**Background**

We build vertical batch furnaces for chip makers and sell spares to their fabs. A transfer robot moves 300 mm silicon wafers between carrier and furnace boat on five stacked blades. We need that blade: a passive "tweezer plate" carrying one wafer, without vacuum.

**Goals**

- Carry one SEMI M1 wafer: 300 ± 0.2 mm across, 0.775 mm thick, 126 g, bowed up to 0.1 mm.
- Touch its underside only within 3 mm of the edge, leaving no particles or metal traces.
- Accept wafers 0.5 mm off centre.
- Sink at most 0.3 mm at the front when the wafer's weight comes on.
- Keep the wafer still at 1.5 m/s², and aboard in a harder stop or power failure.
- 1,000 a year. This is a premium product; reliability comes before price.

**Constraints**

- Mass: 300 g at most.
- Boat pitch is 6.5 mm, carrier pitch 10 mm. At its mounting the blade has 3.5 mm of height, screw heads included.
- Width: 250 mm at most, and 115 mm up to 50 mm ahead of the dowels. At the front end, the middle 150 mm stays free.
- Nothing reaches past the wafer's foremost point. A sensing beam needs a clear 100 mm circle about the wafer's centre.
- The aluminium holder seats on the blade's upper side, from 8 mm behind its dowels to 30 mm ahead. Its two 4 h8 dowels are 80 mm apart and stand 1.5 mm proud. Two M5 threads, 60 mm apart, lie 11 mm ahead of the dowels; the wafer's centre lies 189 mm ahead. Screws enter from below, with heads 9 mm across and 1.5 mm high.
- Wafers arrive at up to 150 °C; the holder reaches 60 °C.
- We have machining, grinding, sheet-metal, kiln and assembly shops, and suppliers of castings, mouldings, composites, technical ceramics and coatings.

**Design reasoning**

**What the wafer and the robot ask**

The wafer weighs 0.126 × 9.81 = 1.24 N. Strength is easy at that load; stiffness in little height is not. The front may sink only 0.3 mm, some 280 mm from the holder, and the blade has 3.5 mm of height and 300 g.

I measure x from the blade's rear end. The dowels are at x = 8, the screws at 19, the holder's front edge at 38 and the wafer's centre at 197 mm.

**A fork, open at the front**

| Layout | Result |
|---|---|
| Solid paddle under the wafer | Covers the beam's 100 mm circle |
| Ring, closed at the front | Crosses the middle 150 mm that must stay free |
| Fork with two tines | Leaves both open; chosen |

The cut-out has a round root of 62 mm radius about the wafer's centre, so a 124 mm circle stays clear. From there the tines' inner edges open by 6.5° each, to a gap of 155 mm at the tips. Each tine narrows from about 33 mm to 17 mm, with most width where bending is greatest.

The fork is 190 mm wide and 330 mm long. It ends 133 mm past the wafer's centre, short of the wafer's foremost point at 150 mm. The tang is 100 mm wide, inside the 115 mm allowed there. Shoulders at 60° lead to the full width, and 20 mm radii keep sharp inner corners out of the neck.

**Stiffness picks the material**

The tang seat lies about 147 mm behind the wafer's centre and the tip seats 123 mm ahead. The tips therefore take 147/270 of the weight, 0.34 N each. I treat half the fork as a strip 50 mm wide and 1.9 mm thick, 282 mm long from the holder's edge:

0.34 × 282³ / (3 × 350,000 × 28.6) = 0.25 mm in alumina.

A 1.7 mm floor would give 0.35 mm and fail. The table sizes each material for the 0.3 mm limit, with 1.1 mm of pocket depth added to the floor. The two ceramics are shown at a 1.9 mm floor.

| Material | Floor | Overall | Mass | Result |
|---|---|---|---|---|
| Titanium, 105 GPa | 2.7 mm | 3.8 mm | 390 g | Too thick and too heavy |
| Stainless steel, 193 GPa | 2.2 mm | 3.3 mm | 560 g | Too heavy |
| Silicon carbide, 410 GPa | 1.9 mm | 3.0 mm | 195 g | Works, but is dearer and harder to grind, for nothing the brief needs |
| Alumina 99.5%, 350 GPa | 1.9 mm | 3.0 mm | 240 g | Chosen |

Alumina also puts no metal against the wafer. It stands a thermal shock of about 200 K; a 150 °C wafer on a 20 °C blade gives 130 K.

The weakest section is the floor just ahead of the tang seat, 100 mm wide and 1.9 mm thick. Wafer and blade together bend it with about 0.37 N·m: 6 × 370 / (100 × 1.9²) = 6 MPa, before the step's notch effect. Alumina bears about 350 MPa. Even if the step were a crack 0.5 mm deep, it would see 1.12 × 6 × √(π × 0.0005) = 0.27 MPa√m, against a toughness of about 4.

**A pocket that touches only the rim**

Bonded pads on a plain plate could carry the wafer, but they add glue joints to age at 150 °C and heights to match, and still need stops. I cut the pocket into the plate instead. It leaves three ledges: one arc across the tang and a short one on each tine.

- **Wall.** The pocket is 302 mm across, which gives 1 mm of play all round. The wall is 0.6 mm high. Its lower 0.5 mm is upright and so reaches past the apex of the wafer's rounded edge, at 0.39 mm. A sliding wafer meets a stop, not a ramp. Above that, a 30° lead-in opens the pocket.
- **Seats.** They are 4.5 mm wide, so their inner edge lies 3.5 mm in from a centred wafer's edge. On flat seats a sagging wafer would rest near that edge, outside the permitted 3 mm. The seats therefore fall by 1° toward the centre. A sag of about 0.3 mm and a bow of 0.1 mm slope the wafer's edge by only 2 × 0.4/150 rad, or 0.31°, so the rim bears.
- **Floor.** It lies 0.48 mm below the wafer's rim. I estimate that a little under 0.1 mm of clearance remains under a sagging wafer bowed by 0.1 mm.

At 1.5 m/s² the wafer needs a friction coefficient of 1.5/9.81 = 0.15. I count on at least 0.2.

**Holding a brittle tang true**

M5 screws in 5.5 mm holes, 60 mm apart, would let the blade turn enough to shift the pocket by 178 × 0.5/60 = 1.5 mm. That exceeds the whole play, so the dowels must locate it.

One dowel enters a 4 mm H7 hole. The other enters a slot 4.03 mm wide and 6 mm long, whose length points at the first. With tolerances, the pocket's centre can move by 0.015 + 189 × 0.045/80 = 0.12 mm. The slot is needed because the holder outgrows the blade by 80 × 16×10⁻⁶ × 40 = 0.05 mm when it warms by 40 K; two round holes would jam. Both recesses are 2 mm deep, for dowels 1.5 mm proud, and leave a 1 mm floor.

The screw heads would add 1.5 mm below the 3 mm tang and break the height limit, so they sit in counterbores 1.5 mm deep and 14 mm across. Countersunk heads would wedge the holes open, and ceramic is weak in tension. At 1 N·m a screw pulls about 1,000 N. Under its head that is 1,000/40 = 25 MPa, on the 1.5 mm of ceramic left.

**Fire first, then grind what matters**

| Piece | Count | Material | Process |
|---|---|---|---|
| Tweezer plate | 1 | Alumina, 99.5% | Isostatic pressing, green cutting, firing, diamond grinding and drilling, polishing |

At 1,000 a year, green cutting needs no die. Shrinkage in firing scatters by about 1%. That moves the pocket's radius by 1.5 mm, more than its play, so a fired pocket cannot be used as it is. The outline can: the tip gap stays above 153 mm and the width below 192 mm.

All pocket steps and the holder's seat are on one side, and the back is flat but for the counterbores. The plate is fired and first ground on that back. Wall, seats, floor, dowel recesses and screw holes are then finished in one holding, so that they lie true to each other. The counterbores follow from the back. Outer edges and the seats' inner edges are rounded to 0.3 mm against chipping, and the seats and walls are polished.

**Fitting and replacing**

Nothing is bought in for the blade, and no cable or hose runs to it. The screws and dowels belong to the robot. The fitter cleans the holder, offers the blade up to the dowels with the pocket up, and tightens the two screws in turn from below. The blade is then levelled and the robot's stations are taught. A replacement goes on the same way.

**Check against the brief**

| Target | Verdict |
|---|---|
| One 126 g wafer | Met; about 6 of 350 MPa at the weakest plain section, and 0.27 of 4 MPa√m at the step |
| Contact within 3 mm of the edge, with 0.1 mm bow | To be tested; the rim bears by calculation |
| No particles or metal traces | To be tested; no metal touches the wafer |
| Wafer 0.5 mm off centre | Met; 1 − 0.5 − 0.12 − 0.1 for wafer size leaves 0.28 mm |
| Sinks 0.3 mm at most | 0.25 mm calculated; to be tested |
| Still at 1.5 m/s² | To be tested; depends on friction |
| Kept in a hard stop or power failure | To be tested against the wall; the blade needs no power to hold the wafer, but a power failure can also stop the robot hard |
| 300 g | Met; 62.6 cm³ × 3.85 = 241 g. The specification's 225 g is an estimate, to be replaced by weighing |
| 3.5 mm at the mounting | Met; 3.0 mm with flush heads |
| 6.5 and 10 mm pitch | Met; a 3 mm blade in the boat's 5.7 mm gap leaves 2.7 mm, or 1.9 mm if the tips hang 0.4 mm low and the wafer above sags and bows by 0.4 mm |
| Width, open front, reach, beam | Met; 190 of 250 mm (100 of 115 mm at the holder), 155 mm open for 150 mm, 133 of 150 mm past centre, 124 mm circle for 100 mm |
| 150 °C wafers | Met; 130 K against about 200 K |
| 1,000 a year | To be tested; no dies are needed, but about four blades a working day must pass the grinders |
| Price | Not costed |
| Reliability before price | Not shown; the buyer has yet to name a life in wafers, over which wear and chipping of the seats must be tested |

Two weak spots remain. With its own weight added, I estimate that the tips sit about 0.4 mm below level when laden, which levelling and teaching must allow for. And alumina breaks in a collision where metal would bend. That stays open: I must ask the buyer which collisions the robot can't rule out, and if the blade can't survive them, its material or section must change.

design.py (build123d, millimetres) builds the pieces and their assembly, and ends with product, the parts list, where each made piece names the folder of its shop programs. Its other words: bodies: what moves as one, the first standing still; joints: a tree, each at 0 in the pose drawn; order: each copy with the way it comes from, and how far; stands: false if it is held, hung or bolted down; mounted: what a wall, door or bench holds; part_of: the larger machine; carries: the load of its use; yearly: how many are made in a year; spec: the ratings, loads, sizes and flows of such a product; tools: tool points with their payload.

FILE: design.py
"""Tweezer plate: the passive fork blade of a 300 mm wafer transfer robot.

x runs from the tang's end to the tips. The plate lies pocket down: z = 0 is the
rim of the pocket, and the back is on top. In the host it is the other way up.
"""
from math import cos, hypot, radians, sin, tan

from build123d import *


# 99.5% alumina, fired and diamond-ground
MATERIAL = "ceramic Al2O3"

# Outline
LENGTH = 330
WIDTH = 190
TANG_WIDTH = 100
SHOULDER_X = 75  # where the shoulder's flank leaves the side of the tang
SHOULDER_ANGLE = 60
NECK_R = 20
SHOULDER_R = 20
WAFER_X = 197  # centre of the wafer, of its pocket and of the cut-out's root
ROOT_R = 62
TINE_TAPER = 6.5  # the inner edges open toward the tips
CORNER_CHAMFER = 3  # on the tang's corners and the tips'
CORNER_R = 2  # blends each end of these chamfers
EDGE_R = 0.3  # along the rim, and on the seats' inner edges

# Thickness of tang and tips, from the pocket's rim to the flat back
TANG_T = 3

# Pocket for a SEMI M1 wafer, 300 x 0.775
WAFER_D = 300
WAFER_KG = 0.126
WAFER_N = WAFER_KG * 9.81
POCKET_PLAY = 1  # all round the wafer
SEAT_WIDTH = 4.5
SEAT_Z = 0.6  # the height of the pocket's wall
SEAT_ANGLE = 1  # the seats fall toward the centre, so that a sagging wafer bears on its rim only
RELIEF = 0.5  # of the floor, under the foot of the wall
WALL_FOOT = 0.5  # upright part of the wall: it reaches past the apex of the wafer's rounded edge
LEAD_IN_ANGLE = 30  # from the upright

# Fixing to the host's holder: two M5 screws with ultra-low heads (9 x 1.5), flush in the back
HOLE_X = 19
HOLE_PITCH = 60
HOLE_D = 5.5  # ISO 273 clearance for M5
COUNTERBORE_D = 14
COUNTERBORE_DEPTH = 1.5

# The holder's two dowels, ISO 2338 4 h8, stand 1.5 proud: a blind H7 hole locates the plate, and a slot clocks it and lets it expand
DOWEL_X = 8
DOWEL_PITCH = 80
DOWEL_D = 4
DOWEL_DEPTH = 2
DOWEL_SLOT_LENGTH = 6
DOWEL_SLOT_PLAY = 0.03  # across the slot, which slips over its dowel
DOWEL_LEAD_IN = 0.3

FLANK_END_X = SHOULDER_X + (WIDTH - TANG_WIDTH) / 2 / tan(radians(SHOULDER_ANGLE))
ROOT_END = (WAFER_X - ROOT_R * sin(radians(TINE_TAPER)), ROOT_R * cos(radians(TINE_TAPER)))
TIP_INNER_Y = ROOT_END[1] + (LENGTH - ROOT_END[0]) * tan(radians(TINE_TAPER))
POCKET_R = WAFER_D / 2 + POCKET_PLAY
FLOOR_R = POCKET_R - SEAT_WIDTH
SEAT_EDGE_Z = SEAT_Z + SEAT_WIDTH * tan(radians(SEAT_ANGLE))
FLOOR_Z = SEAT_Z + RELIEF
HOLES = [(HOLE_X, side * HOLE_PITCH / 2) for side in (-1, 1)]
DOWEL_SLOT_WIDTH = DOWEL_D + DOWEL_SLOT_PLAY
DOWEL_HOLE, DOWEL_SLOT = [(DOWEL_X, side * DOWEL_PITCH / 2) for side in (-1, 1)]


def plate_outline():
    """The fork in plan: tang, shoulders, tines and the round-rooted cut-out."""
    tang, neck, shoulder = (0, TANG_WIDTH / 2), (SHOULDER_X, TANG_WIDTH / 2), (FLANK_END_X, WIDTH / 2)
    tips = [(LENGTH, WIDTH / 2), (LENGTH, TIP_INNER_Y)]

    def corners(*places, within=0.01):
        return [v for v in plan.vertices() if any(hypot(v.X - x, abs(v.Y) - y) < within for x, y in places)]

    with BuildSketch() as plan:
        with BuildLine():
            Polyline((0, 0), tang, neck, shoulder, *tips, ROOT_END)
            RadiusArc(ROOT_END, (WAFER_X - ROOT_R, 0), -ROOT_R)
            mirror(about=Plane.XZ)
        make_face()
        fillet(corners(neck), NECK_R)
        fillet(corners(shoulder), SHOULDER_R)
        chamfer(corners(tang, *tips), CORNER_CHAMFER)
        fillet(corners(tang, *tips, within=2 * CORNER_CHAMFER), CORNER_R)
    return plan.sketch


def make_tweezer_plate():
    outline = plate_outline()
    lead_in = (SEAT_Z - WALL_FOOT) * tan(radians(LEAD_IN_ANGLE))
    with BuildPart() as plate:
        extrude(outline, amount=TANG_T)

        # Wafer pocket: lead-in, wall, seat and relieved floor
        with BuildSketch(Plane.XZ.shift_origin((WAFER_X, 0, 0))):
            Polygon(
                (0, 0), (POCKET_R + lead_in, 0), (POCKET_R, SEAT_Z - WALL_FOOT), (POCKET_R, SEAT_Z),
                (FLOOR_R, SEAT_EDGE_Z), (FLOOR_R, FLOOR_Z), (0, FLOOR_Z),
                align=None,
            )
        revolve(axis=Axis((WAFER_X, 0, 0), (0, 0, 1)), mode=Mode.SUBTRACT)

        # The rim is rounded on the back and on every level of the pocket side, and so are the seats' inner edges
        level = [(e, e @ 0.5) for f in plate.faces() if abs(f.normal_at().Z) > 0.99 for e in f.edges()]
        rim = [e for e, at in level if outline.wire().distance_to((at.X, at.Y)) < 0.01]
        seats = [e for e, at in level if hypot(hypot(at.X - WAFER_X, at.Y) - FLOOR_R, at.Z - SEAT_EDGE_Z) < 0.01]
        fillet(rim + seats, EDGE_R)

        # Dowel hole and slot, with their lead-ins
        with BuildSketch():
            with Locations(DOWEL_HOLE):
                Circle(DOWEL_D / 2)
            with Locations(DOWEL_SLOT):
                SlotOverall(DOWEL_SLOT_LENGTH, DOWEL_SLOT_WIDTH, rotation=90)
        extrude(amount=DOWEL_DEPTH, mode=Mode.SUBTRACT)
        chamfer(plate.edges(Select.LAST).group_by(Axis.Z)[0], DOWEL_LEAD_IN)

        # Fixing holes
        with Locations(Plane.XY.offset(TANG_T)), Locations(*HOLES):
            CounterBoreHole(HOLE_D / 2, COUNTERBORE_D / 2, COUNTERBORE_DEPTH)
    return plate.part


if __name__ == "__main__":
    tweezer_plate = make_tweezer_plate()
    assembly = Compound(children=[
        Location((0, 0, 0)) * tweezer_plate,  # Tweezer plate-1
    ])

# The plate is passive: no axis, drive, vacuum way, sensor or cable. Its holder, its two screws,
# its two dowels and the lift, turn and reach that move it belong to the host robot.
product = {
    "name": "Wafer tweezer plate, 300 mm, no vacuum",
    "yearly": 1000,  # an estimate: five to a furnace, and spares
    "part_of": "wafer transfer robot of a vertical furnace",
    "pieces": {"Tweezer plate": {"folder": "tweezer_plate", "material": MATERIAL, "finish": "white ceramic"}},
    "bodies": {"blade": ["Tweezer plate-1"]},
    "joints": [],
    "order": [{"put": ["Tweezer plate-1"]}],
    "stands": False,  # in use it is screwed to the host's holder by its tang
    "mounted": ["Tweezer plate-1"],
    "tools": [{"on": "Tweezer plate-1", "at": [WAFER_X, 0, SEAT_Z], "payload_kg": WAFER_KG}],
    "carries": [{"on": ["Tweezer plate-1"], "newtons": WAFER_N}],
    "spec": {
        "size": [LENGTH, WIDTH, TANG_T],
        "grams": 225,
    },
}
